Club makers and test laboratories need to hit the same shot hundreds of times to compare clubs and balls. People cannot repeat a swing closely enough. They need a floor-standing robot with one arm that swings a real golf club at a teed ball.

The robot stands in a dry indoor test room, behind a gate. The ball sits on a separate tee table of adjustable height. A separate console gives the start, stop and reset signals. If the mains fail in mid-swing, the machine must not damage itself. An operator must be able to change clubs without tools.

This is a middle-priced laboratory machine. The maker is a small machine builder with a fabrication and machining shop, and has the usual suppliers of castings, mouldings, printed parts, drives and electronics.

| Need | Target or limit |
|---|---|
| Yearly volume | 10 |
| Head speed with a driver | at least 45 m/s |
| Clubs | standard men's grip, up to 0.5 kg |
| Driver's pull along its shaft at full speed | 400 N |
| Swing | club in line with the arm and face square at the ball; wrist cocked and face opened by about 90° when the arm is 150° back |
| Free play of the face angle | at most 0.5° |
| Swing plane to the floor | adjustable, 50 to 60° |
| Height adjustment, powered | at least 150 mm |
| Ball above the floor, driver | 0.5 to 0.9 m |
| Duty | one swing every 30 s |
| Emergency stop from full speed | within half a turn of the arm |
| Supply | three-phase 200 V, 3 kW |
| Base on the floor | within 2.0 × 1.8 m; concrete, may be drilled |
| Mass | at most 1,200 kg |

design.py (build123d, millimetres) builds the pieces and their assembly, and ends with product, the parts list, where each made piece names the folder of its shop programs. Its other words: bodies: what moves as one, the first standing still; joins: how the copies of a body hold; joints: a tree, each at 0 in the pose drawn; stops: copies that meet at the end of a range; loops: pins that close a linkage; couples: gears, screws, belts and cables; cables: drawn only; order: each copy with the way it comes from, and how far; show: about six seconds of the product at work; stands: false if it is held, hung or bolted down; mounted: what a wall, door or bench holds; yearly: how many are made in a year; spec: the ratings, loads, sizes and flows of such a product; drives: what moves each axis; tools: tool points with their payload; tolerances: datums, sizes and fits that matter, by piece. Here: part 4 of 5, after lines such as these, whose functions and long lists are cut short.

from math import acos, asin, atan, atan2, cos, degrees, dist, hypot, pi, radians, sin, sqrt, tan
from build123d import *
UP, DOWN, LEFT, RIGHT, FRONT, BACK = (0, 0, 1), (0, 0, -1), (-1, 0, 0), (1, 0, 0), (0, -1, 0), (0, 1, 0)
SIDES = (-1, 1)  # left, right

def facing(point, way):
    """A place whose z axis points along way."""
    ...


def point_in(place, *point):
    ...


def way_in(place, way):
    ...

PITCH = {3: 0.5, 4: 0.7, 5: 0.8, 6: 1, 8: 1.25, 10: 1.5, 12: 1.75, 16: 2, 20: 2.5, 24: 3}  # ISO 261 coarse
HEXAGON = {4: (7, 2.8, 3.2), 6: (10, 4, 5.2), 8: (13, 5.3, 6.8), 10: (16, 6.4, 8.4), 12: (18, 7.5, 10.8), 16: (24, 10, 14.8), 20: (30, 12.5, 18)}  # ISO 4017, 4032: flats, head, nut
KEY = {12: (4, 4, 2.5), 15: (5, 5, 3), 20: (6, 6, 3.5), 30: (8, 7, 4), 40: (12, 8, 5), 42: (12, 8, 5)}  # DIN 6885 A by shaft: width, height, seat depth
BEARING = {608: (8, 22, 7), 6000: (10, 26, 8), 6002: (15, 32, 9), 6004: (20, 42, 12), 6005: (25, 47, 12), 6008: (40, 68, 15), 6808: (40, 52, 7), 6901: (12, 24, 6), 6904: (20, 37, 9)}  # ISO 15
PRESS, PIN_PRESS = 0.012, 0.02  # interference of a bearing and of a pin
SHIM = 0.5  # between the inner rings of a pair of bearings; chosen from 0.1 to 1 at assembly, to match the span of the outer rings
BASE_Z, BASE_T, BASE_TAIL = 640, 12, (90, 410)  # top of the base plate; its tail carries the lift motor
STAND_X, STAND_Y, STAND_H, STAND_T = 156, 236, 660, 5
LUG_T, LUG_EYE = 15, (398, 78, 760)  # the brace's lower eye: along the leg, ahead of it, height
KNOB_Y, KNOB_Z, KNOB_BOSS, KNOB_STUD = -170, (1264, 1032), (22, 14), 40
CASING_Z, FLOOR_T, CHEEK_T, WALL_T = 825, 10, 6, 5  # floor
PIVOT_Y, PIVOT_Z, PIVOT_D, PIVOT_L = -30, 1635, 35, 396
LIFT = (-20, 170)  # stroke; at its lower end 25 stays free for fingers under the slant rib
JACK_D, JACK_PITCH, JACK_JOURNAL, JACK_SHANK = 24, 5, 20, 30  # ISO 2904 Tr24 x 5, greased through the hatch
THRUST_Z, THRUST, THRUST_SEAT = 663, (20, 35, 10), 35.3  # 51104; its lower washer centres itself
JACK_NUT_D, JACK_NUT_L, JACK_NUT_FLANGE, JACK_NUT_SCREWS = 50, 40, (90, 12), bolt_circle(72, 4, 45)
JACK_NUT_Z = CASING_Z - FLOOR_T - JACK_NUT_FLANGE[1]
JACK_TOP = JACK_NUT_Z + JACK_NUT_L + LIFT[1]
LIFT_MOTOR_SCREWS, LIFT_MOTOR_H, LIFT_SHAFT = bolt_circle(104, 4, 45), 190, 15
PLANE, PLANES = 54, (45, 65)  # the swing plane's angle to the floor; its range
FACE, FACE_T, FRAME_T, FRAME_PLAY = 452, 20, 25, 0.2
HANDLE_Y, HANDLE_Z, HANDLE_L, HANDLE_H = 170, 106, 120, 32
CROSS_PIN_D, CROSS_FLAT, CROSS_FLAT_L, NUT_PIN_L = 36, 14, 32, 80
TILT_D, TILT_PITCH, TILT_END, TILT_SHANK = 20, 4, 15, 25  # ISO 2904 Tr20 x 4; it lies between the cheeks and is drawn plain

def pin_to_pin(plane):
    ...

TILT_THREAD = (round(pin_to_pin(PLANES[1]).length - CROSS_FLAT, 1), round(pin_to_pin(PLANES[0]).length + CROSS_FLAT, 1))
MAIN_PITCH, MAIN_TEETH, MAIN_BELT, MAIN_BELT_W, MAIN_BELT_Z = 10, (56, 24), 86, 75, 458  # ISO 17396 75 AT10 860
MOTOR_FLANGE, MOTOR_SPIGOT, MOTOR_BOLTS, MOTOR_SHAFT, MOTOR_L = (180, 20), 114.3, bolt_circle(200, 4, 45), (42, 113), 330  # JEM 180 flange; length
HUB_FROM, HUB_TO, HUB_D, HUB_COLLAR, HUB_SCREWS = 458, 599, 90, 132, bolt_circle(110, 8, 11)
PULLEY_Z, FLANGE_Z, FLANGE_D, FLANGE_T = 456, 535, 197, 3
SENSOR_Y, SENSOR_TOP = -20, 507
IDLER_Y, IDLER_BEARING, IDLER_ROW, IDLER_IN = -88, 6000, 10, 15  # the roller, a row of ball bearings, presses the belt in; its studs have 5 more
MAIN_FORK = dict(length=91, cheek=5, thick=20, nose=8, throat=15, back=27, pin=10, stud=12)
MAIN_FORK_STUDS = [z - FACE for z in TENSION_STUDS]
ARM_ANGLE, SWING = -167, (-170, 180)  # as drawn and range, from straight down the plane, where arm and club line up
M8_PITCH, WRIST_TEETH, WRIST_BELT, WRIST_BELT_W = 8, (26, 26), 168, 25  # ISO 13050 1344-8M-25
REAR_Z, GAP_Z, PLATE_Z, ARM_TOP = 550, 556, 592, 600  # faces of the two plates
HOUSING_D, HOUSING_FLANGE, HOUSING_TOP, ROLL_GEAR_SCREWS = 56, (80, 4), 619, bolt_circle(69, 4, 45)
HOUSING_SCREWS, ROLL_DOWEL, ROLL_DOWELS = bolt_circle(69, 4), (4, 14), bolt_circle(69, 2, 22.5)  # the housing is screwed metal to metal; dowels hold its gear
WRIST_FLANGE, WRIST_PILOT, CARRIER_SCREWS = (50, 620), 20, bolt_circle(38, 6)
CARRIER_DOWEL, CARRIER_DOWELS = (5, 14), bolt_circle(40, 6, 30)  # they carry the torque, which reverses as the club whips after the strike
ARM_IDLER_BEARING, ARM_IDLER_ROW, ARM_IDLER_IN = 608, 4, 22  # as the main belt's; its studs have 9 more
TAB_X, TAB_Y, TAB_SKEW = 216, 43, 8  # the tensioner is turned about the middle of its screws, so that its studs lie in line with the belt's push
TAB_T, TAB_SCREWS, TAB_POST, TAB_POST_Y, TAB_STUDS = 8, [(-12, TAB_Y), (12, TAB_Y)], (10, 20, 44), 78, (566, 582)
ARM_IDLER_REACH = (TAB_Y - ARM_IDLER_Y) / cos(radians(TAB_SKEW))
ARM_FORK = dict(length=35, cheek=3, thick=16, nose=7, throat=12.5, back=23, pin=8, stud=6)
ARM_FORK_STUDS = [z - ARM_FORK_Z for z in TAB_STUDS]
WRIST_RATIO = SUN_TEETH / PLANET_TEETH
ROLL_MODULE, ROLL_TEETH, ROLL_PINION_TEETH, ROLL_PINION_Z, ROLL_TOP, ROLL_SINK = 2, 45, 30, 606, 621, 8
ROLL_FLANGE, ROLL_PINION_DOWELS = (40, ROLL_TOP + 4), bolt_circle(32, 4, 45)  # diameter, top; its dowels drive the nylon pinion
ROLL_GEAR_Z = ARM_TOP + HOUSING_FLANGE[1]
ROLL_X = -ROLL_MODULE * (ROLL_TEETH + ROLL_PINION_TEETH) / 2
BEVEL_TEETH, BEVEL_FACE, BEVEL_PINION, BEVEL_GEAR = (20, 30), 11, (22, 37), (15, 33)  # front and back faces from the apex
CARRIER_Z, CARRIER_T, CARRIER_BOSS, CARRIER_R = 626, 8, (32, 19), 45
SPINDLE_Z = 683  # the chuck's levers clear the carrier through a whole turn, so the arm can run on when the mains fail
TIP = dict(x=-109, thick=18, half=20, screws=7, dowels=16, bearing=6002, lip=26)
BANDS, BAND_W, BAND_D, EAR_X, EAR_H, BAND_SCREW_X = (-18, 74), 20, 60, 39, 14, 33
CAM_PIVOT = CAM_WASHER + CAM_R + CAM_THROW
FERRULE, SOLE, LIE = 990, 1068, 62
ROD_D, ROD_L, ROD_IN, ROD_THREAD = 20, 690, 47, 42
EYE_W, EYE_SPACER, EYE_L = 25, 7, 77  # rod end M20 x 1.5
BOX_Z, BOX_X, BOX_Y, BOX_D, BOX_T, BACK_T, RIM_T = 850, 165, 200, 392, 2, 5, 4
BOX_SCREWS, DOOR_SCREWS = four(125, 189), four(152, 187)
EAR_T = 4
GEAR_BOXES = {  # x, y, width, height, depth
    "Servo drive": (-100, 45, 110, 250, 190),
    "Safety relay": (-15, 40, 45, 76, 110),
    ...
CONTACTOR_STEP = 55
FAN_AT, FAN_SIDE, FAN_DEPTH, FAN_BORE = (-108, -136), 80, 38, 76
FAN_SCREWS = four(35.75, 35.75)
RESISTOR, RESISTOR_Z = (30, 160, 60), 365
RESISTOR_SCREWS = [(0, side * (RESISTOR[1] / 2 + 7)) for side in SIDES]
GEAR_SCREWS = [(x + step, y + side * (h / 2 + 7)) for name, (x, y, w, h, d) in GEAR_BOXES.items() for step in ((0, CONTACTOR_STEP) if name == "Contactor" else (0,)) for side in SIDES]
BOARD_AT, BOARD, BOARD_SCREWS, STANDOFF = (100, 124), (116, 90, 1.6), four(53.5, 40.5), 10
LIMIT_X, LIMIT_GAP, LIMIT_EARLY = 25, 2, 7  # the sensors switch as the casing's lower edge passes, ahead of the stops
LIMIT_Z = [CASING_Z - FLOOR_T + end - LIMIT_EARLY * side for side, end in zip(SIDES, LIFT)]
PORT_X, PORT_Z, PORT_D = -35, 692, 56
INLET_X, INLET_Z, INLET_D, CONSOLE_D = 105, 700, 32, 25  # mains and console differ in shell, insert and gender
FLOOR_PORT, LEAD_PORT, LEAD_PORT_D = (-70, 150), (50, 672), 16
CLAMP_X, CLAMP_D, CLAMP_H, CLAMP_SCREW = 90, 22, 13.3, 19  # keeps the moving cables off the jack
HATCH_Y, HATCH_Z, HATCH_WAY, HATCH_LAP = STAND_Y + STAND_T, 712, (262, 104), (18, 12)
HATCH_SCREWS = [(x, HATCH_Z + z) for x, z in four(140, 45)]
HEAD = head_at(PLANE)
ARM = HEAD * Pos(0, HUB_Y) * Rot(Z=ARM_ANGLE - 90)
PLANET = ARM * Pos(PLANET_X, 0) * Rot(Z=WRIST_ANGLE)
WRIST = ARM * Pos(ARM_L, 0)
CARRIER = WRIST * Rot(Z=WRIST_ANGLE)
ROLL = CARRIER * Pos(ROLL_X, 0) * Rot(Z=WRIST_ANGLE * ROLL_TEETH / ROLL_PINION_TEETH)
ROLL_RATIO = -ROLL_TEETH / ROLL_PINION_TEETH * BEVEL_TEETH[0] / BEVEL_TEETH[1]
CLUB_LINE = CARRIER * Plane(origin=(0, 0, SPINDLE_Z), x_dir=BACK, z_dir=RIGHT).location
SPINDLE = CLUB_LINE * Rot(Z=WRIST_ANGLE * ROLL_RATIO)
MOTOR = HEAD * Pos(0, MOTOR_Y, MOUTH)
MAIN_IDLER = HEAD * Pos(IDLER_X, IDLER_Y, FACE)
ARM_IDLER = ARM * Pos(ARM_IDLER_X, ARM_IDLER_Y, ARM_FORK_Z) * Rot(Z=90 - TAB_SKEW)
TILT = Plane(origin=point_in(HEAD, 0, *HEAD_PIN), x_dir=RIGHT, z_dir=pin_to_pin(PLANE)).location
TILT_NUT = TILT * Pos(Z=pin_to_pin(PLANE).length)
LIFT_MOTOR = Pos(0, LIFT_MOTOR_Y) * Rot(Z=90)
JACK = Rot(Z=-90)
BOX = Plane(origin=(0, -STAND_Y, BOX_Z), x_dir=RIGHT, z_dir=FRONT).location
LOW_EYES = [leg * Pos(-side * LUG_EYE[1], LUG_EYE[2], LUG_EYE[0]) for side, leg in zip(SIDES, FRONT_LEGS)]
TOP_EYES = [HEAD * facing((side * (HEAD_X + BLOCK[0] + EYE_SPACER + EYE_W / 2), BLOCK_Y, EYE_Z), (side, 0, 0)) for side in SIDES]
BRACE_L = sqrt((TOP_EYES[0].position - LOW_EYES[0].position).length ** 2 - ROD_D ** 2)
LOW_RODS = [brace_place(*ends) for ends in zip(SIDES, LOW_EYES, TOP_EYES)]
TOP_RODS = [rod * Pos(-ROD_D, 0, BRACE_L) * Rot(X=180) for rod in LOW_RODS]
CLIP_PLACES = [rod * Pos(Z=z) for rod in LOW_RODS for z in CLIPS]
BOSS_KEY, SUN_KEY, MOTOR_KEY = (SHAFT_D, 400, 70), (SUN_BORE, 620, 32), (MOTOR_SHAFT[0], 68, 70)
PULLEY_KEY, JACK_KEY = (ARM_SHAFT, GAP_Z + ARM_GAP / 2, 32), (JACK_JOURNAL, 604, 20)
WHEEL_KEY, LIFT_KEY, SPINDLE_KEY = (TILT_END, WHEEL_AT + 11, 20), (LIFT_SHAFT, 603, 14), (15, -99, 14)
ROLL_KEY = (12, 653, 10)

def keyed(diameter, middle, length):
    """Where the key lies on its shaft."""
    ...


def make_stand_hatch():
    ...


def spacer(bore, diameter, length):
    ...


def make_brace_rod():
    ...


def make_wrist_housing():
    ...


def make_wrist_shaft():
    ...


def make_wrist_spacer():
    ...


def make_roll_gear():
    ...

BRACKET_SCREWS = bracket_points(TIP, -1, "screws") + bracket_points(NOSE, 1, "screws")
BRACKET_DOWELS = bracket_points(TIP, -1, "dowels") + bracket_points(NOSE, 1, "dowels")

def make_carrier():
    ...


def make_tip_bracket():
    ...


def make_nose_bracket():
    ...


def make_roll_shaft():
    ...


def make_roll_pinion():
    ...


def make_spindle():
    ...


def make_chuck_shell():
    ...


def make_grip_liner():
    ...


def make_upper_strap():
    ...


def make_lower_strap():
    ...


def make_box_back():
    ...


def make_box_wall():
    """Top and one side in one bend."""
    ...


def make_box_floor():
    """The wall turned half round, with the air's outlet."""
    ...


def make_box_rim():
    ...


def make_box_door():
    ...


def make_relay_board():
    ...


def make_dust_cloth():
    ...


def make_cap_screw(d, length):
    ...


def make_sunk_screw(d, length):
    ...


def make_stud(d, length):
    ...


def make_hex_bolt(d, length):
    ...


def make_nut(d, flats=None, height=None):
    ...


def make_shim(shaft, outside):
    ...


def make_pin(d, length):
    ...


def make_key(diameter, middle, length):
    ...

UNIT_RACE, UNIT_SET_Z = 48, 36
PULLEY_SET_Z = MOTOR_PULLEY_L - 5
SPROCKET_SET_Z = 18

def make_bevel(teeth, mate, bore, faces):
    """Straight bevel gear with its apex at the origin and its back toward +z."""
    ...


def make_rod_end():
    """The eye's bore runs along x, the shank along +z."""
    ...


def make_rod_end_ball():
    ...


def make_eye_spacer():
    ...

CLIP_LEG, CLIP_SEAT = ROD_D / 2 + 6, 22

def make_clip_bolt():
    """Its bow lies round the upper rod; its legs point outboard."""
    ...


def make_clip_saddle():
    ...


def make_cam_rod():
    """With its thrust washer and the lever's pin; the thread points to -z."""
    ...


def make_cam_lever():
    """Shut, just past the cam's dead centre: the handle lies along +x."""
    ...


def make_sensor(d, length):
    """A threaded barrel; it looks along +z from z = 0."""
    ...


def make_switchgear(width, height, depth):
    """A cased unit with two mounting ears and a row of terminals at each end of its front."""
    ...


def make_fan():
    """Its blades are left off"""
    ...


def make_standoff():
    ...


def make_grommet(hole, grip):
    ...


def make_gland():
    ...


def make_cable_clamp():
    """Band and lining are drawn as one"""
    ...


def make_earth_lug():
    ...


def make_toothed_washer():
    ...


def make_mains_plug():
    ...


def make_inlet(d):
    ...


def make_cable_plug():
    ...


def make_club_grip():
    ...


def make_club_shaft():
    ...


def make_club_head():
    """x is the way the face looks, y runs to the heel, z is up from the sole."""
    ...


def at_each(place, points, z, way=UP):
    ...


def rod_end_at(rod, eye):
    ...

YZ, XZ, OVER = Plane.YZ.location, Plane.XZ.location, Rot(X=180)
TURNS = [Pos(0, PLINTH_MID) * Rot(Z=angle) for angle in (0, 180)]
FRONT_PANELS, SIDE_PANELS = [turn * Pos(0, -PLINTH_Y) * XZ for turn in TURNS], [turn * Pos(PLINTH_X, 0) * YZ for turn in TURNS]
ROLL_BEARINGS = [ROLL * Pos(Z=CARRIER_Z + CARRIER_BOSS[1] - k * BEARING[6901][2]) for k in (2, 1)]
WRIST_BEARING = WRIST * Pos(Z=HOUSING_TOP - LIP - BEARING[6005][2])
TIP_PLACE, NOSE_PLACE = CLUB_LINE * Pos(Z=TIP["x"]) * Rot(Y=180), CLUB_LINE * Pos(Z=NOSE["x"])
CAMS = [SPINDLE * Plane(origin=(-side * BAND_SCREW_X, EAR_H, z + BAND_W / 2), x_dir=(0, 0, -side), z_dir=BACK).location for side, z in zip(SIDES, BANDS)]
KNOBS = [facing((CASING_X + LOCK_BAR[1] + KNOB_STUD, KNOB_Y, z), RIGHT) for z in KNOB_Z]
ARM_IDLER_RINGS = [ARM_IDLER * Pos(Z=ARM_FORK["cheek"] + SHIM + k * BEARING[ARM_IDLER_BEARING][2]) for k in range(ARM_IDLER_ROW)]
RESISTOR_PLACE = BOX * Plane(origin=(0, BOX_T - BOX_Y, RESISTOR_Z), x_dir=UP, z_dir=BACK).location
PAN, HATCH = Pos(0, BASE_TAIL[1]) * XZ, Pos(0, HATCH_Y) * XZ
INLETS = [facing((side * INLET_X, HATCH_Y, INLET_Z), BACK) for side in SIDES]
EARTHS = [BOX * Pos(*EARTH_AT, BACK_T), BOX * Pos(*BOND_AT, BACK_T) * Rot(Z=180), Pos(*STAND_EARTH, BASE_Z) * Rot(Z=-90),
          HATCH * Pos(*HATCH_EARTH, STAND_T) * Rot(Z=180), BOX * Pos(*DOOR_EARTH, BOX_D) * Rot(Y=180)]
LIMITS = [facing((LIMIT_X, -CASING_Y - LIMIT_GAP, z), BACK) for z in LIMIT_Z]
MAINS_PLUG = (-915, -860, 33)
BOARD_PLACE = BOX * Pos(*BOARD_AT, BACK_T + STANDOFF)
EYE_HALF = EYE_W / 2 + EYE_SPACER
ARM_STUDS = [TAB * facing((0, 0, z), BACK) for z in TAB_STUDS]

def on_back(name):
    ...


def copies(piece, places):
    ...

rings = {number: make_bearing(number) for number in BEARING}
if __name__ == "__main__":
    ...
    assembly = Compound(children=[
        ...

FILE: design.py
        ARM_IDLER * make_pin(ARM_FORK["pin"] + PIN_PRESS / 2, ARM_FORK["length"]),  # Arm tensioner pin-1
        *copies(rings[ARM_IDLER_BEARING][0], ARM_IDLER_RINGS),  # Arm tensioner bearing inner
        *copies(rings[ARM_IDLER_BEARING][1], ARM_IDLER_RINGS),  # Arm tensioner bearing outer
        *copies(make_shim(ARM_FORK["pin"], ARM_FORK["pin"] + 4), [ARM_IDLER_RINGS[0] * Pos(Z=-SHIM), ARM_IDLER_RINGS[-1] * Pos(Z=BEARING[ARM_IDLER_BEARING][2])]),  # Arm tensioner shim
        *copies(make_stud(6, 65), [stud * Pos(Z=TAB_Y - ARM_IDLER_REACH + ARM_FORK["throat"] + 67) for stud in ARM_STUDS]),  # Arm tensioner stud
        *copies(make_nut(6), [stud * Pos(Z=y) for y in (TAB_POST_Y - HEXAGON[6][2], TAB_POST_Y + TAB_POST[0]) for stud in ARM_STUDS]),  # Arm tensioner nut
        WRIST * make_wrist_housing(),  # Wrist housing-1
        *copies(make_sunk_screw(4, 12), at_each(WRIST, HOUSING_SCREWS, ROLL_GEAR_Z)),  # Wrist housing screw
        *copies(make_pin(ROLL_DOWEL[0] + PIN_PRESS / 2, ROLL_DOWEL[1]), at_each(WRIST, ROLL_DOWELS, ARM_TOP)),  # Roll gear dowel
        WRIST_BEARING * rings[6005][0],  # Wrist bearing inner-1
        WRIST_BEARING * rings[6005][1],  # Wrist bearing outer-1
        WRIST * Pos(Z=ROLL_GEAR_Z) * make_roll_gear(),  # Roll gear-1
        *copies(make_cap_screw(4, 20), at_each(WRIST, ROLL_GEAR_SCREWS, ROLL_TOP - ROLL_SINK)),  # Roll gear screw

        CARRIER * make_wrist_shaft(),  # Wrist shaft-1
        CARRIER * Pos(Z=PLATE_Z) * make_wrist_spacer(),  # Wrist spacer-1
        CARRIER * Pos(Z=CARRIER_Z) * make_carrier(),  # Carrier-1
        *copies(make_sunk_screw(5, 14), at_each(CARRIER, CARRIER_SCREWS, CARRIER_Z + CARRIER_T)),  # Carrier screw
        *copies(make_pin(CARRIER_DOWEL[0] + PIN_PRESS / 2, CARRIER_DOWEL[1]), at_each(CARRIER, CARRIER_DOWELS, WRIST_FLANGE[1])),  # Carrier dowel
        *copies(rings[6901][0], ROLL_BEARINGS),  # Roll bearing inner
        *copies(rings[6901][1], ROLL_BEARINGS),  # Roll bearing outer
        ROLL * make_roll_shaft(),  # Roll shaft-1
        *copies(make_pin(ROLL_DOWEL[0] + PIN_PRESS / 2, ROLL_DOWEL[1]), at_each(ROLL, ROLL_PINION_DOWELS, ROLL_FLANGE[1], DOWN)),  # Roll pinion dowel
        ROLL * keyed(*ROLL_KEY) * make_key(*ROLL_KEY),  # Roll key-1
        ROLL * Pos(Z=ROLL_PINION_Z) * make_roll_pinion(),  # Roll pinion-1
        ROLL * Pos(Z=CARRIER_Z + CARRIER_BOSS[1]) * spacer(12.1, 15.5, 1),  # Pinion shim-1
        ROLL * Pos(Z=SPINDLE_Z) * OVER * make_bevel(*BEVEL_TEETH, 12, BEVEL_PINION),  # Bevel pinion-1
        TIP_PLACE * make_tip_bracket(),  # Tip bracket-1
        TIP_PLACE * rings[6002][0],  # Tip bearing inner-1
        TIP_PLACE * rings[6002][1],  # Tip bearing outer-1
        NOSE_PLACE * make_nose_bracket(),  # Nose bracket-1
        NOSE_PLACE * rings[6808][0],  # Nose bearing inner-1
        NOSE_PLACE * rings[6808][1],  # Nose bearing outer-1
        *copies(make_sunk_screw(5, 16), at_each(CARRIER, BRACKET_SCREWS, CARRIER_Z, DOWN)),  # Bracket screw
        *copies(make_pin(4 + PIN_PRESS / 2, 14), at_each(CARRIER, BRACKET_DOWELS, CARRIER_Z)),  # Bracket dowel
        SPINDLE * make_spindle(),  # Spindle-1
        SPINDLE * keyed(*SPINDLE_KEY) * make_key(*SPINDLE_KEY),  # Spindle key-1
        SPINDLE * Pos(Z=ROLL_X) * OVER * make_bevel(*BEVEL_TEETH[::-1], 15, BEVEL_GEAR),  # Bevel gear-1
        SPINDLE * Pos(Z=TIP["x"]) * spacer(15.1, 20, 1),  # Gear shim-1
        SPINDLE * make_chuck_shell(),  # Chuck shell-1
        *copies(make_upper_strap(), [SPINDLE * Pos(Z=z) for z in BANDS]),  # Upper strap
        *copies(make_lower_strap(), [SPINDLE * Pos(Z=z) * Rot(Z=180) for z in BANDS]),  # Lower strap
        *copies(make_cap_screw(5, 25), [SPINDLE * facing((side * BAND_SCREW_X, EAR_H, z + BAND_W / 2), BACK) for side, z in zip(SIDES, BANDS)]),  # Strap screw
        *copies(make_cam_rod(), CAMS),  # Cam rod
        *copies(make_cam_lever(), CAMS),  # Cam lever
        *copies(make_grip_liner(), [SPINDLE * Rot(Z=angle) for angle in (0, 180)]),  # Grip liner
        SPINDLE * make_club_grip(),  # Club grip-1
        SPINDLE * make_club_shaft(),  # Club shaft-1
        SPINDLE * Pos(Z=SOLE) * Rot(X=270 - LIE) * make_club_head(),  # Club head-1

        *copies(make_brace_rod(), [rod * Pos(Z=ROD_IN) for rod in LOW_RODS + TOP_RODS]),  # Brace rod
        *copies(make_rod_end(), [rod_end_at(*pair) for pair in zip(LOW_RODS + TOP_RODS, LOW_EYES + TOP_EYES)]),  # Rod end
        *copies(make_rod_end_ball(), LOW_EYES + TOP_EYES),  # Rod end ball
        *copies(make_eye_spacer(), [eye * Pos(Z=z) for z in (-EYE_HALF, EYE_W / 2) for eye in LOW_EYES + TOP_EYES]),  # Eye spacer
        *copies(make_hex_bolt(20, 80), [eye * Pos(Z=EYE_HALF) for eye in LOW_EYES + TOP_EYES]),  # Eye bolt
        *copies(make_nut(20), [eye * Pos(Z=-EYE_HALF - LUG_T) * OVER for eye in LOW_EYES]),  # Eye nut
        *copies(make_clip_bolt(), CLIP_PLACES),  # Clip bolt
        *copies(make_clip_saddle(), CLIP_PLACES),  # Clip saddle
        *copies(make_nut(12), [clip * facing((CLIP_SEAT, side * CLIP_LEG, 0), RIGHT) for clip in CLIP_PLACES for side in SIDES]),  # Clip nut

        BOX * make_box_back(),  # Box back-1
        BOX * Pos(Z=BACK_T) * make_box_wall(),  # Box wall-1
        BOX * Pos(Z=BACK_T) * make_box_floor(),  # Box floor-1
        BOX * Pos(Z=BOX_D - RIM_T) * make_box_rim(),  # Box rim-1
        BOX * Pos(Z=BOX_D) * make_box_door(),  # Box door-1
        *copies(make_cap_screw(4, 8), at_each(BOX, DOOR_SCREWS, BOX_D + BOX_T)),  # Door screw
        *copies(make_cap_screw(5, 10), at_each(BOX, BOX_SCREWS, BACK_T)),  # Box screw
        on_back("Servo drive"),  # Servo drive-1
        on_back("Safety relay"),  # Safety relay-1
        on_back("Lift protector"),  # Lift protector-1
        on_back("Line filter"),  # Line filter-1
        on_back("Power supply"),  # Power supply-1
        on_back("Breaker"),  # Breaker-1
        *copies(make_switchgear(*GEAR_BOXES["Contactor"][2:]), [BOX * Pos(*GEAR_BOXES["Contactor"][:2], BACK_T) * Pos(step, 0) for step in (0, CONTACTOR_STEP)]),  # Contactor
        *copies(make_cap_screw(4, 8), at_each(BOX, GEAR_SCREWS, BACK_T + EAR_T)),  # Switchgear screw
        RESISTOR_PLACE * make_switchgear(*RESISTOR),  # Braking resistor-1
        *copies(make_cap_screw(4, 12), at_each(RESISTOR_PLACE, RESISTOR_SCREWS, EAR_T)),  # Resistor screw
        *copies(make_nut(4), at_each(RESISTOR_PLACE, RESISTOR_SCREWS, -BOX_T, DOWN)),  # Resistor nut
        BOX * Pos(*FAN_AT, BACK_T) * make_fan(),  # Box fan-1
        *copies(make_cap_screw(4, 8), at_each(BOX * Pos(*FAN_AT), FAN_SCREWS, BACK_T + EAR_T)),  # Fan screw
        *copies(make_standoff(), at_each(BOARD_PLACE, BOARD_SCREWS, -STANDOFF)),  # Standoff
        BOARD_PLACE * make_relay_board(),  # Relay board-1
        *copies(make_cap_screw(3, 6), at_each(BOARD_PLACE, BOARD_SCREWS, BOARD[2])),  # Board screw
        LIMITS[0] * make_sensor(12, 40),  # Lower limit sensor-1
        LIMITS[1] * make_sensor(12, 40),  # Upper limit sensor-1
        *copies(make_nut(12, 17, 4), [facing((LIMIT_X, -STAND_Y, z), FRONT) for z in LIMIT_Z]),  # Limit sensor nut
        BOX * Pos(PORT_X, PORT_Z - BOX_Z, -STAND_T) * make_grommet(PORT_D, STAND_T + BACK_T),  # Box grommet-1
        Pos(*FLOOR_PORT, CASING_Z - FLOOR_T) * make_grommet(PORT_D, FLOOR_T),  # Floor grommet-1
        Pos(CLAMP_X, 0, BASE_Z) * make_cable_clamp(),  # Cable clamp-1
        Pos(CLAMP_X + CLAMP_SCREW, 0, BASE_Z + 1.6) * make_cap_screw(5, 10),  # Cable clamp screw-1
        HATCH * make_stand_hatch(),  # Stand hatch-1
        *copies(make_cap_screw(5, 10), at_each(HATCH, HATCH_SCREWS, 0, DOWN)),  # Hatch screw
        facing((LEAD_PORT[0], HATCH_Y, LEAD_PORT[1]), BACK) * make_gland(),  # Cable gland-1
        *copies(make_toothed_washer(), EARTHS),  # Toothed washer
        *copies(make_earth_lug(), [earth * Pos(Z=0.5) for earth in EARTHS]),  # Earth lug
        *copies(make_cap_screw(4, 6), [earth * Pos(Z=2) for earth in EARTHS[:-1]]),  # Earth screw
        EARTHS[-1] * Pos(Z=-BOX_T) * OVER * make_cap_screw(4, 8),  # Door earth screw-1
        EARTHS[-1] * Pos(Z=2) * make_nut(4),  # Door earth nut-1
        INLETS[0] * make_inlet(INLET_D),  # Mains inlet-1
        INLETS[1] * make_inlet(CONSOLE_D),  # Console socket-1
        INLETS[0] * Pos(Z=-STAND_T) * OVER * make_nut(INLET_D, 38, 6),  # Inlet nut-1
        INLETS[1] * Pos(Z=-STAND_T) * OVER * make_nut(CONSOLE_D, 30, 6),  # Console socket nut-1
        INLETS[0] * make_cable_plug(),  # Cable plug-1
        facing(MAINS_PLUG, FRONT) * make_mains_plug(),  # Mains plug-1
        Pos(Z=BOX_Z + BOX_Y) * make_dust_cloth(),  # Dust cloth-1
    ])


# ---- Product

STEEL, SHEET, C45, FREE, ALLOY = "mild steel S235", "steel DC01", "steel C45", "free-cutting steel 11SMnPb30", "alloy steel 42CrMo4"
ALU, HARD_ALU, BRONZE = "aluminium 6061-T6", "aluminium 7075-T6", "phosphor bronze"
BLACK, GREY, ANODISED, OILED, BROWNED, BLUE = "#1b1c1e paint", "#a9abad paint", "#161618 anodised", "blackened steel", "#5e4c3c oxide", "#3f7fe0 plastic"
MADE = [  # material, finish, pieces
    (STEEL, GREY, ["Sole plate", "Left post", "Right post", "Long rail", "Short rail", "Long tie", "Short tie", "Deck"]),
    (SHEET, GREY, ["Front panel", "Side panel"]),
    (STEEL, BLACK, ["Base plate", "Left stand side", "Right stand side", "Left stand front", "Right stand front", "Stand rear", "Stand hatch", "Chain guard", "Chain guard front", "Chain guard end", "Nut plate", "Stand rib", "Knob boss", "Leg", "Drum tube", "Drum lid", "Drum floor", "Hold down post", "Hold down foot", "Brace lug",
                    "Casing floor", "Cheek", "Casing front", "Casing rear", "Slant rib", "Rear rib", "Short rear rib", "Tilt lug", "Pivot pad", "Lock bar",
                    "Head side", "Head roof", "Head belly", "Front fin", "Head fin", "Pivot boss", "Brace block", "Front plate", "Box back", "Box wall", "Box floor", "Box rim", "Box door"]),
    (STEEL, OILED, ["Front frame", "Tensioner base", "Tensioner post", "Tensioner fork", "Arm tensioner fork"]),
    (STEEL, BROWNED, ["Brace rod", "Pulley flange", "Arm tensioner tab", "Arm tensioner post", "Tip bracket", "Upper strap", "Lower strap"]),
    (SHEET, OILED, ["Strip shim"]),
    (ALU, "white paint", ["Name plate"]),
    (C45, OILED, ["Jack housing", "Shaft boss"]),
    (C45, BROWNED, ["Sun gear", "Shaft cap"]),
    (C45, "steel", ["Jack screw", "Tilt screw", "Pivot shaft"]),
    (ALLOY, "steel", ["Fixed shaft", "Wrist shaft", "Roll shaft"]),
    (ALLOY, OILED, ["Planet shaft", "Head cross pin"]),
    (FREE, OILED, ["Jack spacer", "End washer", "Small end washer", "Tilt stop sleeve", "Hub sleeve", "Planet spacer", "Wrist spacer"]),
    (FREE, "zinc steel", ["Eye spacer"]),
    (BRONZE, "bronze", ["Jack nut", "Tilt nut pin"]),
    (HARD_ALU, ANODISED, ["Hub", "Arm front plate", "Arm rear plate", "Bearing cup", "Wrist housing", "Carrier", "Nose bracket"]),
    (ALU, ANODISED, ["Hub ring", "Arm post", "Wrist guard", "Type plate"]),
    (HARD_ALU, "aluminium", ["Spindle", "Chuck shell"]),
    ("PA6", BLUE, ["Planet gear", "Roll gear", "Roll pinion"]),
    ("acetal (POM)", "black plastic", ["Guide strip"]),
    ("PA12", "dark grey plastic", ["Grip liner"]),
    ("FR4", "green plastic", ["Relay board"]),
]


def thread(male, d, start, end, pitch=None):
    return {"male": male, "d": d, "pitch": pitch or PITCH[d], "from": list(start), "to": list(end)}


def unit(name, material, finish, grams, *threads, **more):
    return {"bought": name, "material": material, "finish": finish, "grams": grams, **({"threads": list(threads)} if threads else {}), **more}


def key(diameter, middle, length):
    width, height, _ = KEY[diameter]
    return unit(f"parallel key DIN6885 A {width} x {height} x {length}, steel C45", C45, "steel", round(width * height * length * 0.0075, 1))


pieces = {name: {"folder": name.lower().replace(" ", "_"), "material": material, "finish": finish} for material, finish, names in MADE for name in names}
pieces["Jack screw"]["threads"] = [thread(True, JACK_D, (0, 0, JACK_NUT_Z + LIFT[0] + 2 * JACK_PITCH), (0, 0, JACK_TOP), JACK_PITCH)]
pieces["Jack nut"]["threads"] = [thread(False, JACK_D, (0, 0, 0), (0, 0, JACK_NUT_L), JACK_PITCH)]
pieces["Tilt screw"]["threads"] = [thread(True, TILT_D, (0, 0, TILT_THREAD[0] + 2 * TILT_PITCH), (0, 0, TILT_THREAD[1]), TILT_PITCH)]
pieces["Tilt nut pin"]["threads"] = [thread(False, TILT_D, (-CROSS_FLAT, 0, 0), (CROSS_FLAT, 0, 0), TILT_PITCH)]
pieces["Front plate"]["threads"] = [thread(False, 18, (0, SENSOR_Y, 0), (0, SENSOR_Y, FACE_T), 1)]
pieces["Right stand front"]["threads"] = [thread(False, 12, *[(LIMIT_X, height - BASE_Z, z) for z in (0, STAND_T)], 1) for height in LIMIT_Z]
pieces["Stand hatch"]["threads"] = [thread(False, LEAD_PORT_D, *[(*LEAD_PORT, z) for z in (0, STAND_T)], 1.5)]
for name, sizes, studs in (("Tensioner fork", MAIN_FORK, MAIN_FORK_STUDS), ("Arm tensioner fork", ARM_FORK, ARM_FORK_STUDS)):
    pieces[name]["threads"] = [thread(False, sizes["stud"], (sizes["back"], 0, z), (sizes["throat"], 0, z)) for z in studs]
# Medium thread lock goes on every screw, stud and set screw of jack, casing, head, arm and carrier, and on the eye bolts and levelling studs; the sizes below don't say so
pieces |= {name: {"bought": size} for size, names in {
    "ISO4762 M3x6": ["Board screw"],
    "ISO4762 M4x6": ["Earth screw"],
    "ISO4762 M4x8": ["Type plate screw", "Door screw", "Switchgear screw", "Door earth screw", "Fan screw"],
    "ISO4762 M4x12": ["Resistor screw"],
    "ISO4762 M4x20": ["Planet screw", "Roll gear screw"],
    "ISO4762 M5x10": ["Box screw", "Hatch screw", "Cable clamp screw", "Strip screw"],
    "ISO4762 M5x12": ["Chain guard screw"],
    "ISO4762 M5x25": ["Strap screw"],
    "ISO4762 M6x16": ["Handle screw", "Frame screw", "Tilt lug screw"],
    "ISO4762 M6x20": ["Face screw"],
    "ISO4762 M6x35": ["Tensioner screw"],
    "ISO4762 M8x16": ["Brace block screw"],
    "ISO4762 M8x20": ["Jack housing screw", "Jack nut screw"],
    "ISO4762 M8x25": ["Lift motor screw"],
    "ISO4762 M8x30": ["Boss screw"],
    "ISO4762 M8x80": ["Hub screw"],
    "ISO4762 M10x25": ["Hold down screw"],
    "ISO4762 M12x35": ["Servomotor screw"],
    "ISO10642 M4x10": ["Small end screw", "Cup screw"],
    "ISO10642 M4x12": ["Wrist housing screw"],
    "ISO10642 M5x14": ["Carrier screw"],
    "ISO10642 M5x16": ["Arm screw", "Tab screw", "Bracket screw"],
    "ISO10642 M6x16": ["End screw"],
    "ISO10642 M8x20": ["Shaft cap screw"],
    "ISO7089 M6": ["Tensioner washer"],
    "ISO7089 M8": ["Lift motor washer"],
    "ISO7089 M16": ["Anchor washer"],
    "ISO7089 M20": ["Levelling washer"],
    "ISO4017 M12x25": ["Pivot bearing bolt"],
    "ISO4017 M12x35": ["Leg bolt"],
    "ISO4017 M20x80": ["Eye bolt"],
    "ISO4026 M4x16": ["Sun set screw"],
    "ISO4026 M6x10": ["Sprocket set screw", "Pulley set screw"],
    "ROD M6x65": ["Arm tensioner stud"],
    "ISO4026 M8x8": ["Pivot bearing set screw"],
    "ISO4026 M10x12": ["Pivot set screw"],
    "ROD M12x80": ["Tensioner stud"],
    "ROD M20x90": ["Levelling stud"],
    "ISO4032 M4": ["Door earth nut", "Resistor nut"],
    "ISO4032 M6": ["Arm tensioner nut"],
    "ISO4032 M12": ["Clip nut", "Tensioner nut"],
    "ISO4032 M16": ["Anchor nut"],
    "ISO4032 M20": ["Eye nut", "Hold down nut"],
    "ISO4035 M20": ["Levelling nut"],
    "ISO2338 4x14": ["Bracket dowel", "Roll gear dowel", "Roll pinion dowel"],
    "ISO2338 5x14": ["Carrier dowel"],
    "ISO2338 5x20": ["Planet dowel"],
    "ISO2338 8x35": ["Arm tensioner pin"],
    "ISO2338 10x35": ["Face dowel"],
    "ISO2338 10x90": ["Tensioner pin"],  # pins are m6, and are drawn with their whole interference
}.items() for name in names}
for name in ("Frame screw", "Hub screw", "Brace block screw", "Tensioner screw", "Tensioner stud", "Arm tensioner stud", "Hold down screw"):
    pieces[name]["finish"] = "zinc steel"
for where, number, grams in (("Jack", 6004, 69), ("Hub", 6008, 192), ("Cup", 6904, 36), ("Wrist", 6005, 78), ("Roll", 6901, 12), ("Tip", 6002, 30), ("Nose", 6808, 33),
                             ("Tensioner", IDLER_BEARING, 18), ("Arm tensioner", ARM_IDLER_BEARING, 12)):
    sold_as = "sealed ball bearing {}-2RS, {} x {} x {}".format(number, *BEARING[number])
    pieces |= {f"{where} bearing {ring}": unit(sold_as, "bearing steel 100Cr6", "steel", grams * share / 3) for ring, share in (("inner", 1), ("outer", 2))}
SERVOMOTOR = "AC servomotor 200 V 3 kW, 600 rpm, 48 N m rated, 143 N m peak, 180 flange, front bearing for belt drive 4.5 kN radial, with absolute encoder and 24 V spring brake 50 N m"
GEAR_MOTOR = "reversible DC gear motor 24 V 60 W, 120 rpm, 4 N m rated, 6 N m peak, 90 flange, with suppressor"
FLANGE_UNIT = "round flanged ball bearing unit UCFC207, shaft 35"
THRUST_BEARING = "axial bearing 51104, its ball cage held on the shaft washer"
ROD_END = "female rod end M20 x 1.5, wide angle, bore 20"
CLIP = "wire rope clip for 20 mm, U-bolt M12"
BEVELS = "straight bevel gear pair, module 2, 20 and 30 teeth, bored and keyed"
CAM_CLAMP = "cam clamping lever 70, stroke 6, threaded rod M5x25"
CLUB = "golf club, driver"
CONNECTOR = "circular power connector with plug and cable clamp, shell 22, 3 pins and earth, keyed, M32 panel thread, 250 V 35 A"
pieces |= {
    "Anchor stud": unit("bonded floor anchor M16", "steel", "zinc steel", 85, thread(True, 16, (0, 0, 0), (0, 0, 55))),  # only what stands above the floor
    "Panel screw": unit("hex flange bolt M6 x 10, class 8.8, zinc plated, DIN 6921", "steel", "zinc steel", 7.1, thread(True, 6, (0, 0, -2), (0, 0, -10))),
    "Star knob": unit("star knob 50, M10x40 stud, DIN 6336", "PA6", "black plastic", 55, thread(True, 10, (0, 0, 0), (0, 0, -KNOB_STUD))),
    "Levelling foot": unit("levelling foot 80, M20x60", "steel", "zinc steel", 370, thread(True, 20, (0, 0, 12), (0, 0, 70))),
    "Thrust bearing seat": unit(THRUST_BEARING, "bearing steel 100Cr6", "steel", 20),
    "Thrust bearing runner": unit(THRUST_BEARING, "bearing steel 100Cr6", "steel", 18),
    "Jack sprocket": unit("sprocket 06B-1, 30 teeth, bore 20, keyway 6", C45, "steel", 520),
    "Motor sprocket": unit("long-hub sprocket 06B-1, 15 teeth, finished bore 15 with keyway", C45, "steel", 170, thread(False, 6, (0, 17, SPROCKET_SET_Z), (0, LIFT_SHAFT / 2, SPROCKET_SET_Z))),
    "Lift chain": unit("roller chain 06B-1, simplex, 94 pitches", "steel", "steel", 370),
    "Lift motor": unit(GEAR_MOTOR, "aluminium", BLACK, 3400, *[thread(False, 8, (x, y, 0), (x, y, 16)) for x, y in LIFT_MOTOR_SCREWS]),
    "Lift motor shaft": unit(GEAR_MOTOR, "steel", "steel", 110),
    "Pivot bearing housing": unit(FLANGE_UNIT, "cast iron", "#6f8c88 paint", 1450),
    "Pivot bearing inner": unit(FLANGE_UNIT, "bearing steel 100Cr6", "steel", 250, thread(False, 8, (UNIT_RACE / 2, 0, UNIT_SET_Z), (PIVOT_D / 2, 0, UNIT_SET_Z))),
    "Handwheel": unit("spoked handwheel DIN 950, 160, bore 15 with keyway", "cast iron", "black paint", 1050),
    "Handle": unit("bow handle 120, bar 10, tapped M6", "steel", "chrome", 110, *[thread(False, 6, (end * HANDLE_L / 2, 0, 0), (end * HANDLE_L / 2, 0, 14)) for end in SIDES]),
    "Servomotor": unit(SERVOMOTOR, "steel", BLACK, 34000),
    "Servomotor shaft": unit(SERVOMOTOR, "steel", "#a8705c paint", 2000),
    "Motor plug": unit("circular motor plug, 4 power and 2 brake contacts, keyed, with cable clamp, 250 V 46 A", "aluminium", "aluminium", 60),
    "Encoder plug": unit("circular encoder plug, 10 contacts, keyed, screened, with cable clamp", "aluminium", "aluminium", 25),
    "Motor pulley": unit("timing pulley AT10, 24 teeth, 75 mm belt, bore 42, keyway", "steel", "#a8705c paint", 1950, thread(False, 6, (0, 37, PULLEY_SET_Z), (0, MOTOR_SHAFT[0] / 2, PULLEY_SET_Z))),
    "Arm pulley": unit("timing pulley AT10, 56 teeth, 75 mm belt, bore 90", "aluminium", ANODISED, 2000, *[thread(False, 8, (x, y, FLANGE_Z - PULLEY_Z), (x, y, FLANGE_Z - PULLEY_Z - 20)) for x, y in HUB_SCREWS]),
    "Wrist pulley": unit(f"timing pulley HTD 8M, {WRIST_TEETH[0]} teeth, 25 mm belt, bore 20, keyway", C45, OILED, 490),
    "Main belt": unit(f"timing belt AT10, polyurethane with aramid cord, 75 wide, endless, {MAIN_BELT} teeth", "TPU", "black rubber", 290, flexible=True),
    "Wrist belt": unit(f"high-torque timing belt HTD 8M, aramid cord, 8 mm pitch, 25 wide, endless, {WRIST_BELT} teeth", "rubber", "black rubber", 165, flexible=True),
    "Bevel pinion": unit(BEVELS, C45, OILED, 85),
    "Bevel gear": unit(BEVELS, C45, OILED, 200),
    "Pinion shim": unit("shim ring 12 x 15.5 x 1", "steel", "steel", 0.6),
    "Gear shim": unit("shim ring 15 x 20 x 1", "steel", "steel", 1),
    "Hub shim": unit("shim ring 40 x 47 x 0.5", "steel", "steel", 1.9),
    "Pulley shim": unit("shim ring 20 x 25 x 0.5", "steel", "steel", 0.7),
    "Tensioner shim": unit("shim ring 10 x 14 x 0.5", "steel", "steel", 0.3),
    "Arm tensioner shim": unit("shim ring 8 x 12 x 0.5", "steel", "steel", 0.2),
    "Cam rod": unit(CAM_CLAMP, "steel", "zinc steel", 7, thread(True, 5, (0, 0, 0), (0, 0, -25))),
    "Cam lever": unit(CAM_CLAMP, "steel", "zinc steel", 23),
    "Jack key": key(*JACK_KEY), "Lift motor key": key(*LIFT_KEY), "Handwheel key": key(*WHEEL_KEY), "Servomotor key": key(*MOTOR_KEY), "Boss key": key(*BOSS_KEY),
    "Sun key": key(*SUN_KEY), "Pulley key": key(*PULLEY_KEY), "Roll key": key(*ROLL_KEY), "Spindle key": key(*SPINDLE_KEY),
    "Club grip": unit(CLUB, "rubber", "#4a66a8 rubber", 50, prop=True),
    "Club shaft": unit(CLUB, "carbon fibre", "#22262c paint", 65, prop=True),
    "Club head": unit(CLUB, "titanium", "#2a2a2c paint", 200, prop=True),
    "Rod end": unit(ROD_END, "steel", "zinc steel", 285, thread(False, ROD_D, (0, 0, EYE_L), (0, 0, EYE_L - 33), 1.5)),
    "Rod end ball": unit(ROD_END, "bearing steel", "chrome", 94),
    "Clip bolt": unit(CLIP, "steel", "zinc steel", 155, *[thread(True, 12, (42, side * CLIP_LEG, 0), (10, side * CLIP_LEG, 0)) for side in SIDES]),
    "Clip saddle": unit(CLIP, "steel", "zinc steel", 230),
    "Home sensor": unit("photoelectric home sensor M18, 24 V, background suppression set to 32 mm", "brass", "steel", 70, thread(True, 18, (0, 0, 0), (0, 0, -85), 1)),
    "Home sensor nut": unit("thin nut M18 x 1", "brass", "steel", 8, thread(False, 18, (0, 0, 0), (0, 0, 4), 1)),
    **{f"{end} limit sensor": unit(f"inductive proximity sensor M12, 24 V two-wire, normally {rest}, 4 mm range", "brass", "steel", 25, thread(True, 12, (0, 0, 0), (0, 0, -40), 1))
       for end, rest in (("Lower", "closed"), ("Upper", "open"))},

    "Limit sensor nut": unit("thin nut M12 x 1", "brass", "steel", 4, thread(False, 12, (0, 0, 0), (0, 0, 4), 1)),
    "Servo drive": unit("servo amplifier 3-phase 200 V 3 kW, 18 A, 54 A peak, with quick stop input, safe torque off, dynamic brake and fan", "aluminium", "dark grey plastic", 3800),
    "Braking resistor": unit("braking resistor 20 ohm 300 W with thermal cut-out", "aluminium", "aluminium", 600),
    "Safety relay": unit("safety relay 24 V, two channels, cross-fault detection, monitored reset, 3 instant and 2 delayed contacts 5 A, delay 0.5 s", "PA6", "yellow plastic", 380),
    "Lift protector": unit("electronic circuit protector 24 V 3 A, limits at 3.6 A, trips after 0.3 s, resets when its supply is cut", "PA6", "dark grey plastic", 110),
    "Box fan": unit("axial fan 80 x 80 x 38, 24 V 6 W, 110 m3/h", "PBT-GF30", "black plastic", 120),
    "Dust cloth": unit("hemmed cotton dust sheet, 1800 x 900", "fabric", "#45434a fabric", 320),
    "Line filter": unit("line filter 3-phase 250 V 20 A", "steel", "zinc steel", 450),
    "Power supply": unit("enclosed power supply 200 V to 24 V 6.5 A 150 W, 250% peak for 5 s, fused input", "aluminium", "aluminium", 550),
    "Breaker": unit("circuit breaker, 3 poles, 250 V 20 A", "PA6", "light grey plastic", 350),
    "Contactor": unit("contactor 3 poles 250 V 25 A, coil 24 V, with mirror contact", "PA6", "dark grey plastic", 330),
    "Standoff": unit("hexagon standoff M3 x 10, male and female", "brass", "brass", 2, thread(True, 3, (0, 0, 0), (0, 0, -4)), thread(False, 3, (0, 0, STANDOFF), (0, 0, STANDOFF - 7))),
    "Box grommet": unit("rubber grommet, hole 56, panel 10", "rubber", "black rubber", 10),
    "Floor grommet": unit("rubber grommet, hole 56, panel 10", "rubber", "black rubber", 10),
    "Cable gland": unit("dome gland M16 x 1.5 for a 7 mm cable", "PA6", "black plastic", 6, thread(True, LEAD_PORT_D, (0, 0, 0), (0, 0, -8), 1.5)),
    "Cable clamp": unit("cushioned steel cable clamp, bundle 22, long foot for one M5 screw", "steel", "zinc steel", 10.5),
    "Earth lug": unit("ring terminal M4, 4 mm2", "copper", "tin", 2),
    "Toothed washer": unit("toothed lock washer for the M4 earth screw", "spring steel", "zinc steel", 0.1),
    "Mains plug": unit("mains plug IEC 60309, 3 poles and earth, 250 V 32 A", "PA6", "black plastic", 210),
    "Mains inlet": unit(CONNECTOR, "aluminium", "aluminium", 70, thread(True, INLET_D, (0, 0, 0), (0, 0, -22), 1.5)),
    "Console socket": unit("circular signal socket, shell 16, 14 female contacts, keyed, M25 panel thread, 50 V 5 A", "aluminium", "aluminium", 45, thread(True, CONSOLE_D, (0, 0, 0), (0, 0, -22), 1.5)),
    "Console socket nut": unit("lock nut M25 x 1.5", "brass", "steel", 13, thread(False, CONSOLE_D, (0, 0, 0), (0, 0, 6), 1.5)),
    "Inlet nut": unit("lock nut M32 x 1.5", "brass", "steel", 18, thread(False, INLET_D, (0, 0, 0), (0, 0, 6), 1.5)),
    "Cable plug": unit(CONNECTOR, "aluminium", "aluminium", 90),
}


def one(*names):
    return [f"{name}-1" for name in names]


def each(name, count, first=1):
    return [f"{name}-{k}" for k in range(first, first + count)]


def put(what, way, travel, place=Pos()):
    return {"put": [what] if isinstance(what, str) else what, "from": list(way_in(place, way)), "travel": travel}


def steer(what, *moves):
    """Several straight moves, from its place outward."""
    return {"put": [what], "path": [list(move) for move in moves]}


def first(what):
    return {"put": [what] if isinstance(what, str) else what}


def group(name, *steps):
    return {"group": name, "steps": list(steps)}


def bearing(where, k=1):
    return [f"{where} bearing inner-{k}", f"{where} bearing outer-{k}"]


def roller(where, count, place):
    """Shims and bearings go into a fork from its open side."""
    return [put(what, LEFT, 30, place) for what in (f"{where} shim-1", *[bearing(where, k + 1) for k in range(count)], f"{where} shim-2")]


def joined(how, base, *others):
    return [[other, base, how] for names in others for other in ([names] if isinstance(names, str) else names)]


def hinge(name, on, moves, place, z=0, **more):
    return {"name": name, "type": "hinge", "on": on, "moves": moves, "at": list(point_in(place, 0, 0, z)), "axis": list(way_in(place, UP)), **more}


HANDS = list(zip((1, 2), ("left", "right"), (LEFT, RIGHT)))
bodies = {
    "frame": each("Sole plate", 4),
    "jack": one("Jack screw", "Jack bearing inner", "Thrust bearing runner", "Jack spacer", "Jack key", "Jack sprocket", "End washer", "End screw", "Shaft cap", "Shaft cap screw"),
    "lift rotor": one("Lift motor shaft", "Lift motor key", "Motor sprocket", "Sprocket set screw"),
    "upper knob": ["Star knob-1"],
    "lower knob": ["Star knob-2"],
    "casing": one("Casing floor", "Casing rear", "Lock bar", "Name plate", "Jack nut", "Floor grommet") + each("Casing front", 2) + each("Cheek", 2)
    + each("Guide strip", 8) + each("Strip shim", 8) + each("Strip screw", 24) + each("Slant rib", 2) + each("Rear rib", 3) + each("Short rear rib", 2)
    + each("Tilt lug", 2) + each("Tilt lug screw", 6) + each("Pivot pad", 2) + each("Jack nut screw", 4) + each("Pivot bearing housing", 2) + each("Pivot bearing bolt", 8),
    "nut pin": one("Tilt nut pin"),
    "tilt screw": one("Tilt screw", "Tilt stop sleeve", "Handwheel key", "Handwheel") + each("End washer", 2, 2) + each("End screw", 2, 2),
    "cross pin": one("Head cross pin"),
    "head": one("Head roof", "Head belly", "Front fin", "Pivot shaft", "Front frame", "Front plate", "Type plate", "Servomotor", "Main belt", "Home sensor", "Home sensor nut", "Tensioner base", "Tensioner post",
                "Tensioner fork", "Tensioner pin", "Shaft boss", "Fixed shaft", "Boss key", "Sun key", "Sun gear", "Sun set screw", "Hub sleeve", "Hub shim", "Motor plug", "Encoder plug") + each("Tensioner bearing inner", IDLER_ROW)
    + [copy for name in ("Head side", "Head fin", "Pivot boss", "Pivot set screw", "Pivot bearing inner", "Pivot bearing set screw", "Handle", "Brace block", "Type plate screw", "Face dowel", "Tensioner screw", "Tensioner shim",
                         "Tensioner washer", "Tensioner stud", "Hub bearing inner") for copy in each(name, 2)]
    + each("Handle screw", 4) + each("Brace block screw", 4) + each("Frame screw", 10) + each("Face screw", 8) + each("Servomotor screw", 4) + each("Tensioner nut", 4) + each("Boss screw", 6)
    + each("Shaft cap", 2, 2) + each("Shaft cap screw", 2, 2) + each("Rod end ball", 2, 3) + each("Eye bolt", 2, 3) + each("Eye spacer", 2, 3) + each("Eye spacer", 2, 7),
    "rotor": one("Servomotor shaft", "Servomotor key", "Motor pulley", "Pulley set screw"),
    "main idler": each("Tensioner bearing outer", IDLER_ROW),
    "arm": one("Hub", "Hub ring", "Pulley flange", "Arm pulley", "Arm front plate", "Arm rear plate", "Wrist guard", "Wrist belt", "Arm tensioner tab", "Arm tensioner post", "Arm tensioner fork",
               "Arm tensioner pin", "Wrist housing", "Wrist bearing outer", "Roll gear")
    + each("Hub bearing outer", 2) + each("Hub screw", 8) + each("Arm post", 10) + each("Arm screw", 26) + each("Bearing cup", 3) + each("Cup screw", 12) + each("Cup bearing outer", 3)
    + each("Tab screw", 2) + each("Arm tensioner stud", 2) + each("Arm tensioner nut", 4) + each("Roll gear screw", 4)
    + each("Wrist housing screw", 4) + each("Roll gear dowel", 2) + each("Arm tensioner bearing inner", ARM_IDLER_ROW) + each("Arm tensioner shim", 2),
    "arm idler": each("Arm tensioner bearing outer", ARM_IDLER_ROW),
    "planet": one("Planet shaft", "Planet gear", "Planet spacer", "Pulley key", "Wrist pulley", "Pulley shim") + each("Planet screw", 6) + each("Planet dowel", 6) + each("Cup bearing inner", 2) + ["End washer-4", "End screw-4"],
    "carrier": one("Wrist shaft", "Wrist spacer", "Wrist bearing inner", "Carrier", "Tip bracket", "Tip bearing outer", "Nose bracket", "Nose bearing outer") + each("Carrier screw", 6) + each("Carrier dowel", 6)
    + each("Roll bearing outer", 2) + each("Bracket screw", 4) + each("Bracket dowel", 4) + ["Pulley key-2", "Wrist pulley-2", "Pulley shim-2", "Cup bearing inner-3", "End washer-5", "End screw-5"],
    "roll shaft": one("Roll shaft", "Roll pinion", "Roll key", "Pinion shim", "Bevel pinion") + each("Roll pinion dowel", 4) + each("Roll bearing inner", 2) + each("Small end washer", 2) + each("Small end screw", 2),
    "chuck": one("Spindle", "Spindle key", "Bevel gear", "Gear shim", "Tip bearing inner", "Nose bearing inner", "Chuck shell", "Club grip", "Club shaft", "Club head")
    + each("Grip liner", 2) + each("Upper strap", 2) + each("Lower strap", 2) + each("Strap screw", 2) + each("Cam rod", 2) + ["Small end washer-3", "Small end screw-3"],
    "butt lever": ["Cam lever-1"],
    "mouth lever": ["Cam lever-2"],
}
for k, hand, _ in HANDS:
    for part, rod, clip in (("lower", k, 2 * k), ("upper", k + 2, 2 * k - 1)):
        bodies[f"{hand} {part} rod"] = [f"Brace rod-{rod}", f"Rod end-{rod}", f"Clip bolt-{clip}", f"Clip saddle-{clip}"] + each("Clip nut", 2, 2 * clip - 1)

joins = [  # welds are MAG fillets and seams; the head is tacked round its front frame and pivot shaft, which keep it to size
    *[join for k in (1, 2) for join in (
        *joined("weld", f"Left post-{k}", f"Sole plate-{2 * k - 1}", f"Long rail-{k}", f"Long tie-{k}", f"Short rail-{3 - k}", f"Short tie-{3 - k}"),
        *joined("weld", f"Right post-{k}", f"Sole plate-{2 * k}", f"Long rail-{k}", f"Long tie-{k}", f"Short rail-{k}", f"Short tie-{k}"),
        *joined("weld", "Deck-1", f"Long rail-{k}", f"Short rail-{k}"),
        *joined("weld", f"Leg-{k}", each("Drum tube", 2, 2 * k - 1), f"Hold down post-{k}", f"Brace lug-{k}"),
        *joined("weld", f"Hold down post-{k}", f"Hold down foot-{k}"),
        *joined("weld", f"Cheek-{k}", one("Casing floor", "Casing rear"), f"Casing front-{k}", f"Pivot pad-{k}", each("Rear rib", 3), each("Short rear rib", 2)),
        *joined("weld", f"Casing front-{k}", "Casing floor-1"),
        *joined("weld", f"Head side-{k}", one("Head roof", "Head belly", "Front fin"), each("Head fin", 2), f"Pivot boss-{k}"))],
    *[join for wall in one("Box wall", "Box floor") for join in joined("weld", wall, one("Box back", "Box rim"))],
    *[join for k in range(1, 5) for join in joined("weld", f"Drum tube-{k}", f"Drum lid-{k}", f"Drum floor-{k}")],
    *joined("weld", "Stand rear-1", one("Base plate", "Left stand side", "Right stand side"), each("Nut plate", 2)),
    *joined("weld", "Left stand front-1", one("Base plate", "Left stand side", "Right stand front"), each("Stand rib", 3)),
    *joined("weld", "Right stand front-1", one("Base plate", "Right stand side"), each("Stand rib", 3)),
    # These ribs are also welded across the gap to their other walls
    *joined("weld", "Cheek-1", each("Slant rib", 2)),
    *joined("weld", "Left stand side-1", "Base plate-1", "Nut plate-1", each("Stand rib", 3)),
    *joined("weld", "Right stand side-1", "Base plate-1", "Nut plate-2", each("Knob boss", 2)),
    *joined("weld", "Casing front-1", "Casing front-2"),
    *joined("weld", "Cheek-2", "Lock bar-1"),
    *joined("weld", "Casing rear-1", "Casing floor-1", each("Rear rib", 3), each("Short rear rib", 2)),
    *joined("weld", "Head belly-1", "Front fin-1", each("Head fin", 2)),
    *joined("weld", "Box wall-1", "Box floor-1"),
    *joined("weld", "Base plate-1", "Chain guard front-1"),
    *joined("weld", "Chain guard-1", "Chain guard end-1"),
    *joined("weld", "Tensioner base-1", "Tensioner post-1"),
    *joined("weld", "Arm tensioner tab-1", "Arm tensioner post-1"),
    *joined("glue", "Slant rib-1", "Name plate-1"),
    # Pressed rings and pins also get retaining compound
    *joined("press", "Jack housing-1", "Jack bearing outer-1"),
    *joined("press", "Jack screw-1", "Thrust bearing runner-1", "Jack bearing inner-1"),
    *joined("press", "Hub-1", each("Hub bearing outer", 2)),
    *[[f"Cup bearing outer-{k}", f"Bearing cup-{k}", "press"] for k in (1, 2, 3)],
    *joined("press", "Planet shaft-1", each("Planet dowel", 6)),
    *joined("press", "Wrist shaft-1", each("Carrier dowel", 6)),
    *joined("press", "Roll shaft-1", each("Roll pinion dowel", 4)),
    *joined("press", "Wrist housing-1", "Wrist bearing outer-1", each("Roll gear dowel", 2)),
    *joined("press", "Front frame-1", each("Face dowel", 2)),
    *joined("press", "Carrier-1", each("Roll bearing outer", 2), each("Bracket dowel", 4)),
    *joined("press", "Tip bracket-1", "Tip bearing outer-1"),
    *joined("press", "Nose bracket-1", "Nose bearing outer-1"),
    *joined("press", "Spindle-1", "Nose bearing inner-1"),
    *joined("press", "Tensioner fork-1", "Tensioner pin-1"),
    *joined("press", "Arm tensioner fork-1", "Arm tensioner pin-1"),
    *joined("press", "Servomotor-1", one("Motor plug", "Encoder plug")),  # pushed in and held by their coupling rings
    ["Dust cloth-1", "Box wall-1", "rests"],
]

ARM_RANGE = [end - ARM_ANGLE for end in SWING]
TILT_RANGE = [end - PLANE for end in PLANES]
WHEEL_RANGE = [int((pin_to_pin(PLANE).length - pin_to_pin(end).length) / TILT_PITCH * 360) for end in PLANES]
joints = [
    {"name": "lift", "type": "slide", "on": "frame", "moves": "casing", "at": [0, 0, CASING_Z], "axis": UP, "range": LIFT, "after": {"upper lock": 360, "lower lock": 360}},
    hinge("tilt", "casing", "head", HEAD * YZ, range=TILT_RANGE, after={"lift": 0}, holds_by=["Tilt screw-1", "Tilt nut pin-1"]),
    hinge("arm", "head", "arm", ARM, FLANGE_Z, range=ARM_RANGE),
    hinge("wrist", "arm", "carrier", WRIST, PLATE_Z, range=[end * WRIST_RATIO for end in ARM_RANGE]),
    hinge("club roll", "carrier", "chuck", CLUB_LINE, range=sorted(end * WRIST_RATIO * ROLL_RATIO for end in ARM_RANGE)),
    hinge("servomotor", "head", "rotor", MOTOR),
    hinge("planet", "arm", "planet", PLANET, PLATE_Z),
    hinge("roll shaft", "carrier", "roll shaft", ROLL, CARRIER_Z + CARRIER_T),
    hinge("main idler", "head", "main idler", MAIN_IDLER, MAIN_FORK["length"] / 2),
    hinge("arm idler", "arm", "arm idler", ARM_IDLER, ARM_FORK["length"] / 2),
    hinge("jack", "frame", "jack", JACK, THRUST_Z),
    hinge("lift motor", "frame", "lift rotor", LIFT_MOTOR, BASE_Z),
    *[hinge(f"{which} lock", "frame", f"{which} knob", knob, type="screw", pitch=PITCH[10], range=[0, 5040], comes_out=True) for which, knob in zip(("upper", "lower"), KNOBS)],
    *[hinge(f"{which} lever", "chuck", f"{which} lever", cam * facing((0, 0, CAM_PIVOT), FRONT), range=[0, 180], after={"arm": -ARM_ANGLE}, holds_by=[f"Cam rod-{k}", f"Cam lever-{k}"])
      for k, which, cam in zip((1, 2), ("butt", "mouth"), CAMS)],
    hinge("nut pin", "casing", "nut pin", TILT_NUT * YZ),
    hinge("handwheel", "nut pin", "tilt screw", TILT_NUT, type="screw", pitch=TILT_PITCH, range=WHEEL_RANGE, after={"lift": 0}),  # the jack locks itself, so the lift stands while the lie is set
    hinge("cross pin", "head", "cross pin", TILT * YZ),
]
loops = [{"between": ["tilt screw", "cross pin"], "at": list(point_in(TILT, 0, 0, end * CROSS_FLAT)), "axis": list(way_in(TILT, UP))} for end in SIDES]  # at the washer and at the collar
for k, hand, _ in HANDS:
    joints += [hinge(f"{hand} brace eye", "head", f"{hand} upper rod", TOP_EYES[k - 1], type="ball", range={"tilt": [-5, 5], "lean": [-4, 4], "turn": [-12, 12]}),
               hinge(f"{hand} brace", f"{hand} upper rod", f"{hand} lower rod", TOP_RODS[k - 1], BRACE_L / 2, type="slide", range=[-90, 224], holds_by=[f"Clip saddle-{2 * k - 1}", f"Brace rod-{k}"])]
    loops += [{"between": [f"{hand} lower rod", "frame"], "type": "ball", "at": list(LOW_EYES[k - 1].position), "axis": list(way_in(LOW_EYES[k - 1], UP))}]

EARTHING = ("Toothed washer", "Earth lug", "Earth screw")
HEAD_FRONT = way_in(HEAD, UP)
order = [
    # Plinth
    first(each("Sole plate", 4)),
    put(each("Left post", 2) + each("Right post", 2), UP, 60),
    *[put([f"{name} rail-{k}", f"{name} tie-{k}"], way, 120, turn) for name, way in (("Long", FRONT), ("Short", RIGHT)) for k, turn in zip((1, 2), TURNS)],
    put("Deck-1", UP, 100), put(each("Anchor stud", 8), UP, 60), put(each("Anchor washer", 8), UP, 50), put(each("Anchor nut", 8), UP, 50),
    *[step for k, panel in zip((1, 2), SIDE_PANELS) for step in (put(f"Side panel-{k}", UP, 60, panel), put(each("Panel screw", 10, 15 + 10 * k), UP, 25, panel))],
    # Base with stand, jack and legs
    *[group(f"{hand} wall", first(f"{hand.title()} stand side-1"), put(f"Nut plate-{k}", -Vector(out), 30)) for k, hand, out in HANDS],
    *[group(f"drum {k}", first(f"Drum tube-{k}"), put(f"Drum lid-{k}", UP, 30), put(f"Drum floor-{k}", DOWN, 30)) for k in range(1, 5)],
    *[group(f"{hand} leg", first(f"Leg-{k}"), put(f"@drum {2 * k - 1}", out, 60), put(f"@drum {2 * k}", out, 60), put(f"Hold down post-{k}", BACK, 60), put(f"Hold down foot-{k}", DOWN, 30),
            put(f"Brace lug-{k}", FRONT, 60), put(f"Levelling foot-{k}", DOWN, 70), put(f"Levelling stud-{k}", DOWN, 30), put(f"Levelling nut-{k}", DOWN, 80)) for k, hand, out in HANDS],
    group("jack", first("Jack housing-1"), put(bearing("Jack"), DOWN, 20), put(one("Thrust bearing seat", "Thrust bearing runner"), UP, 20), put("Jack screw-1", UP, 100)),
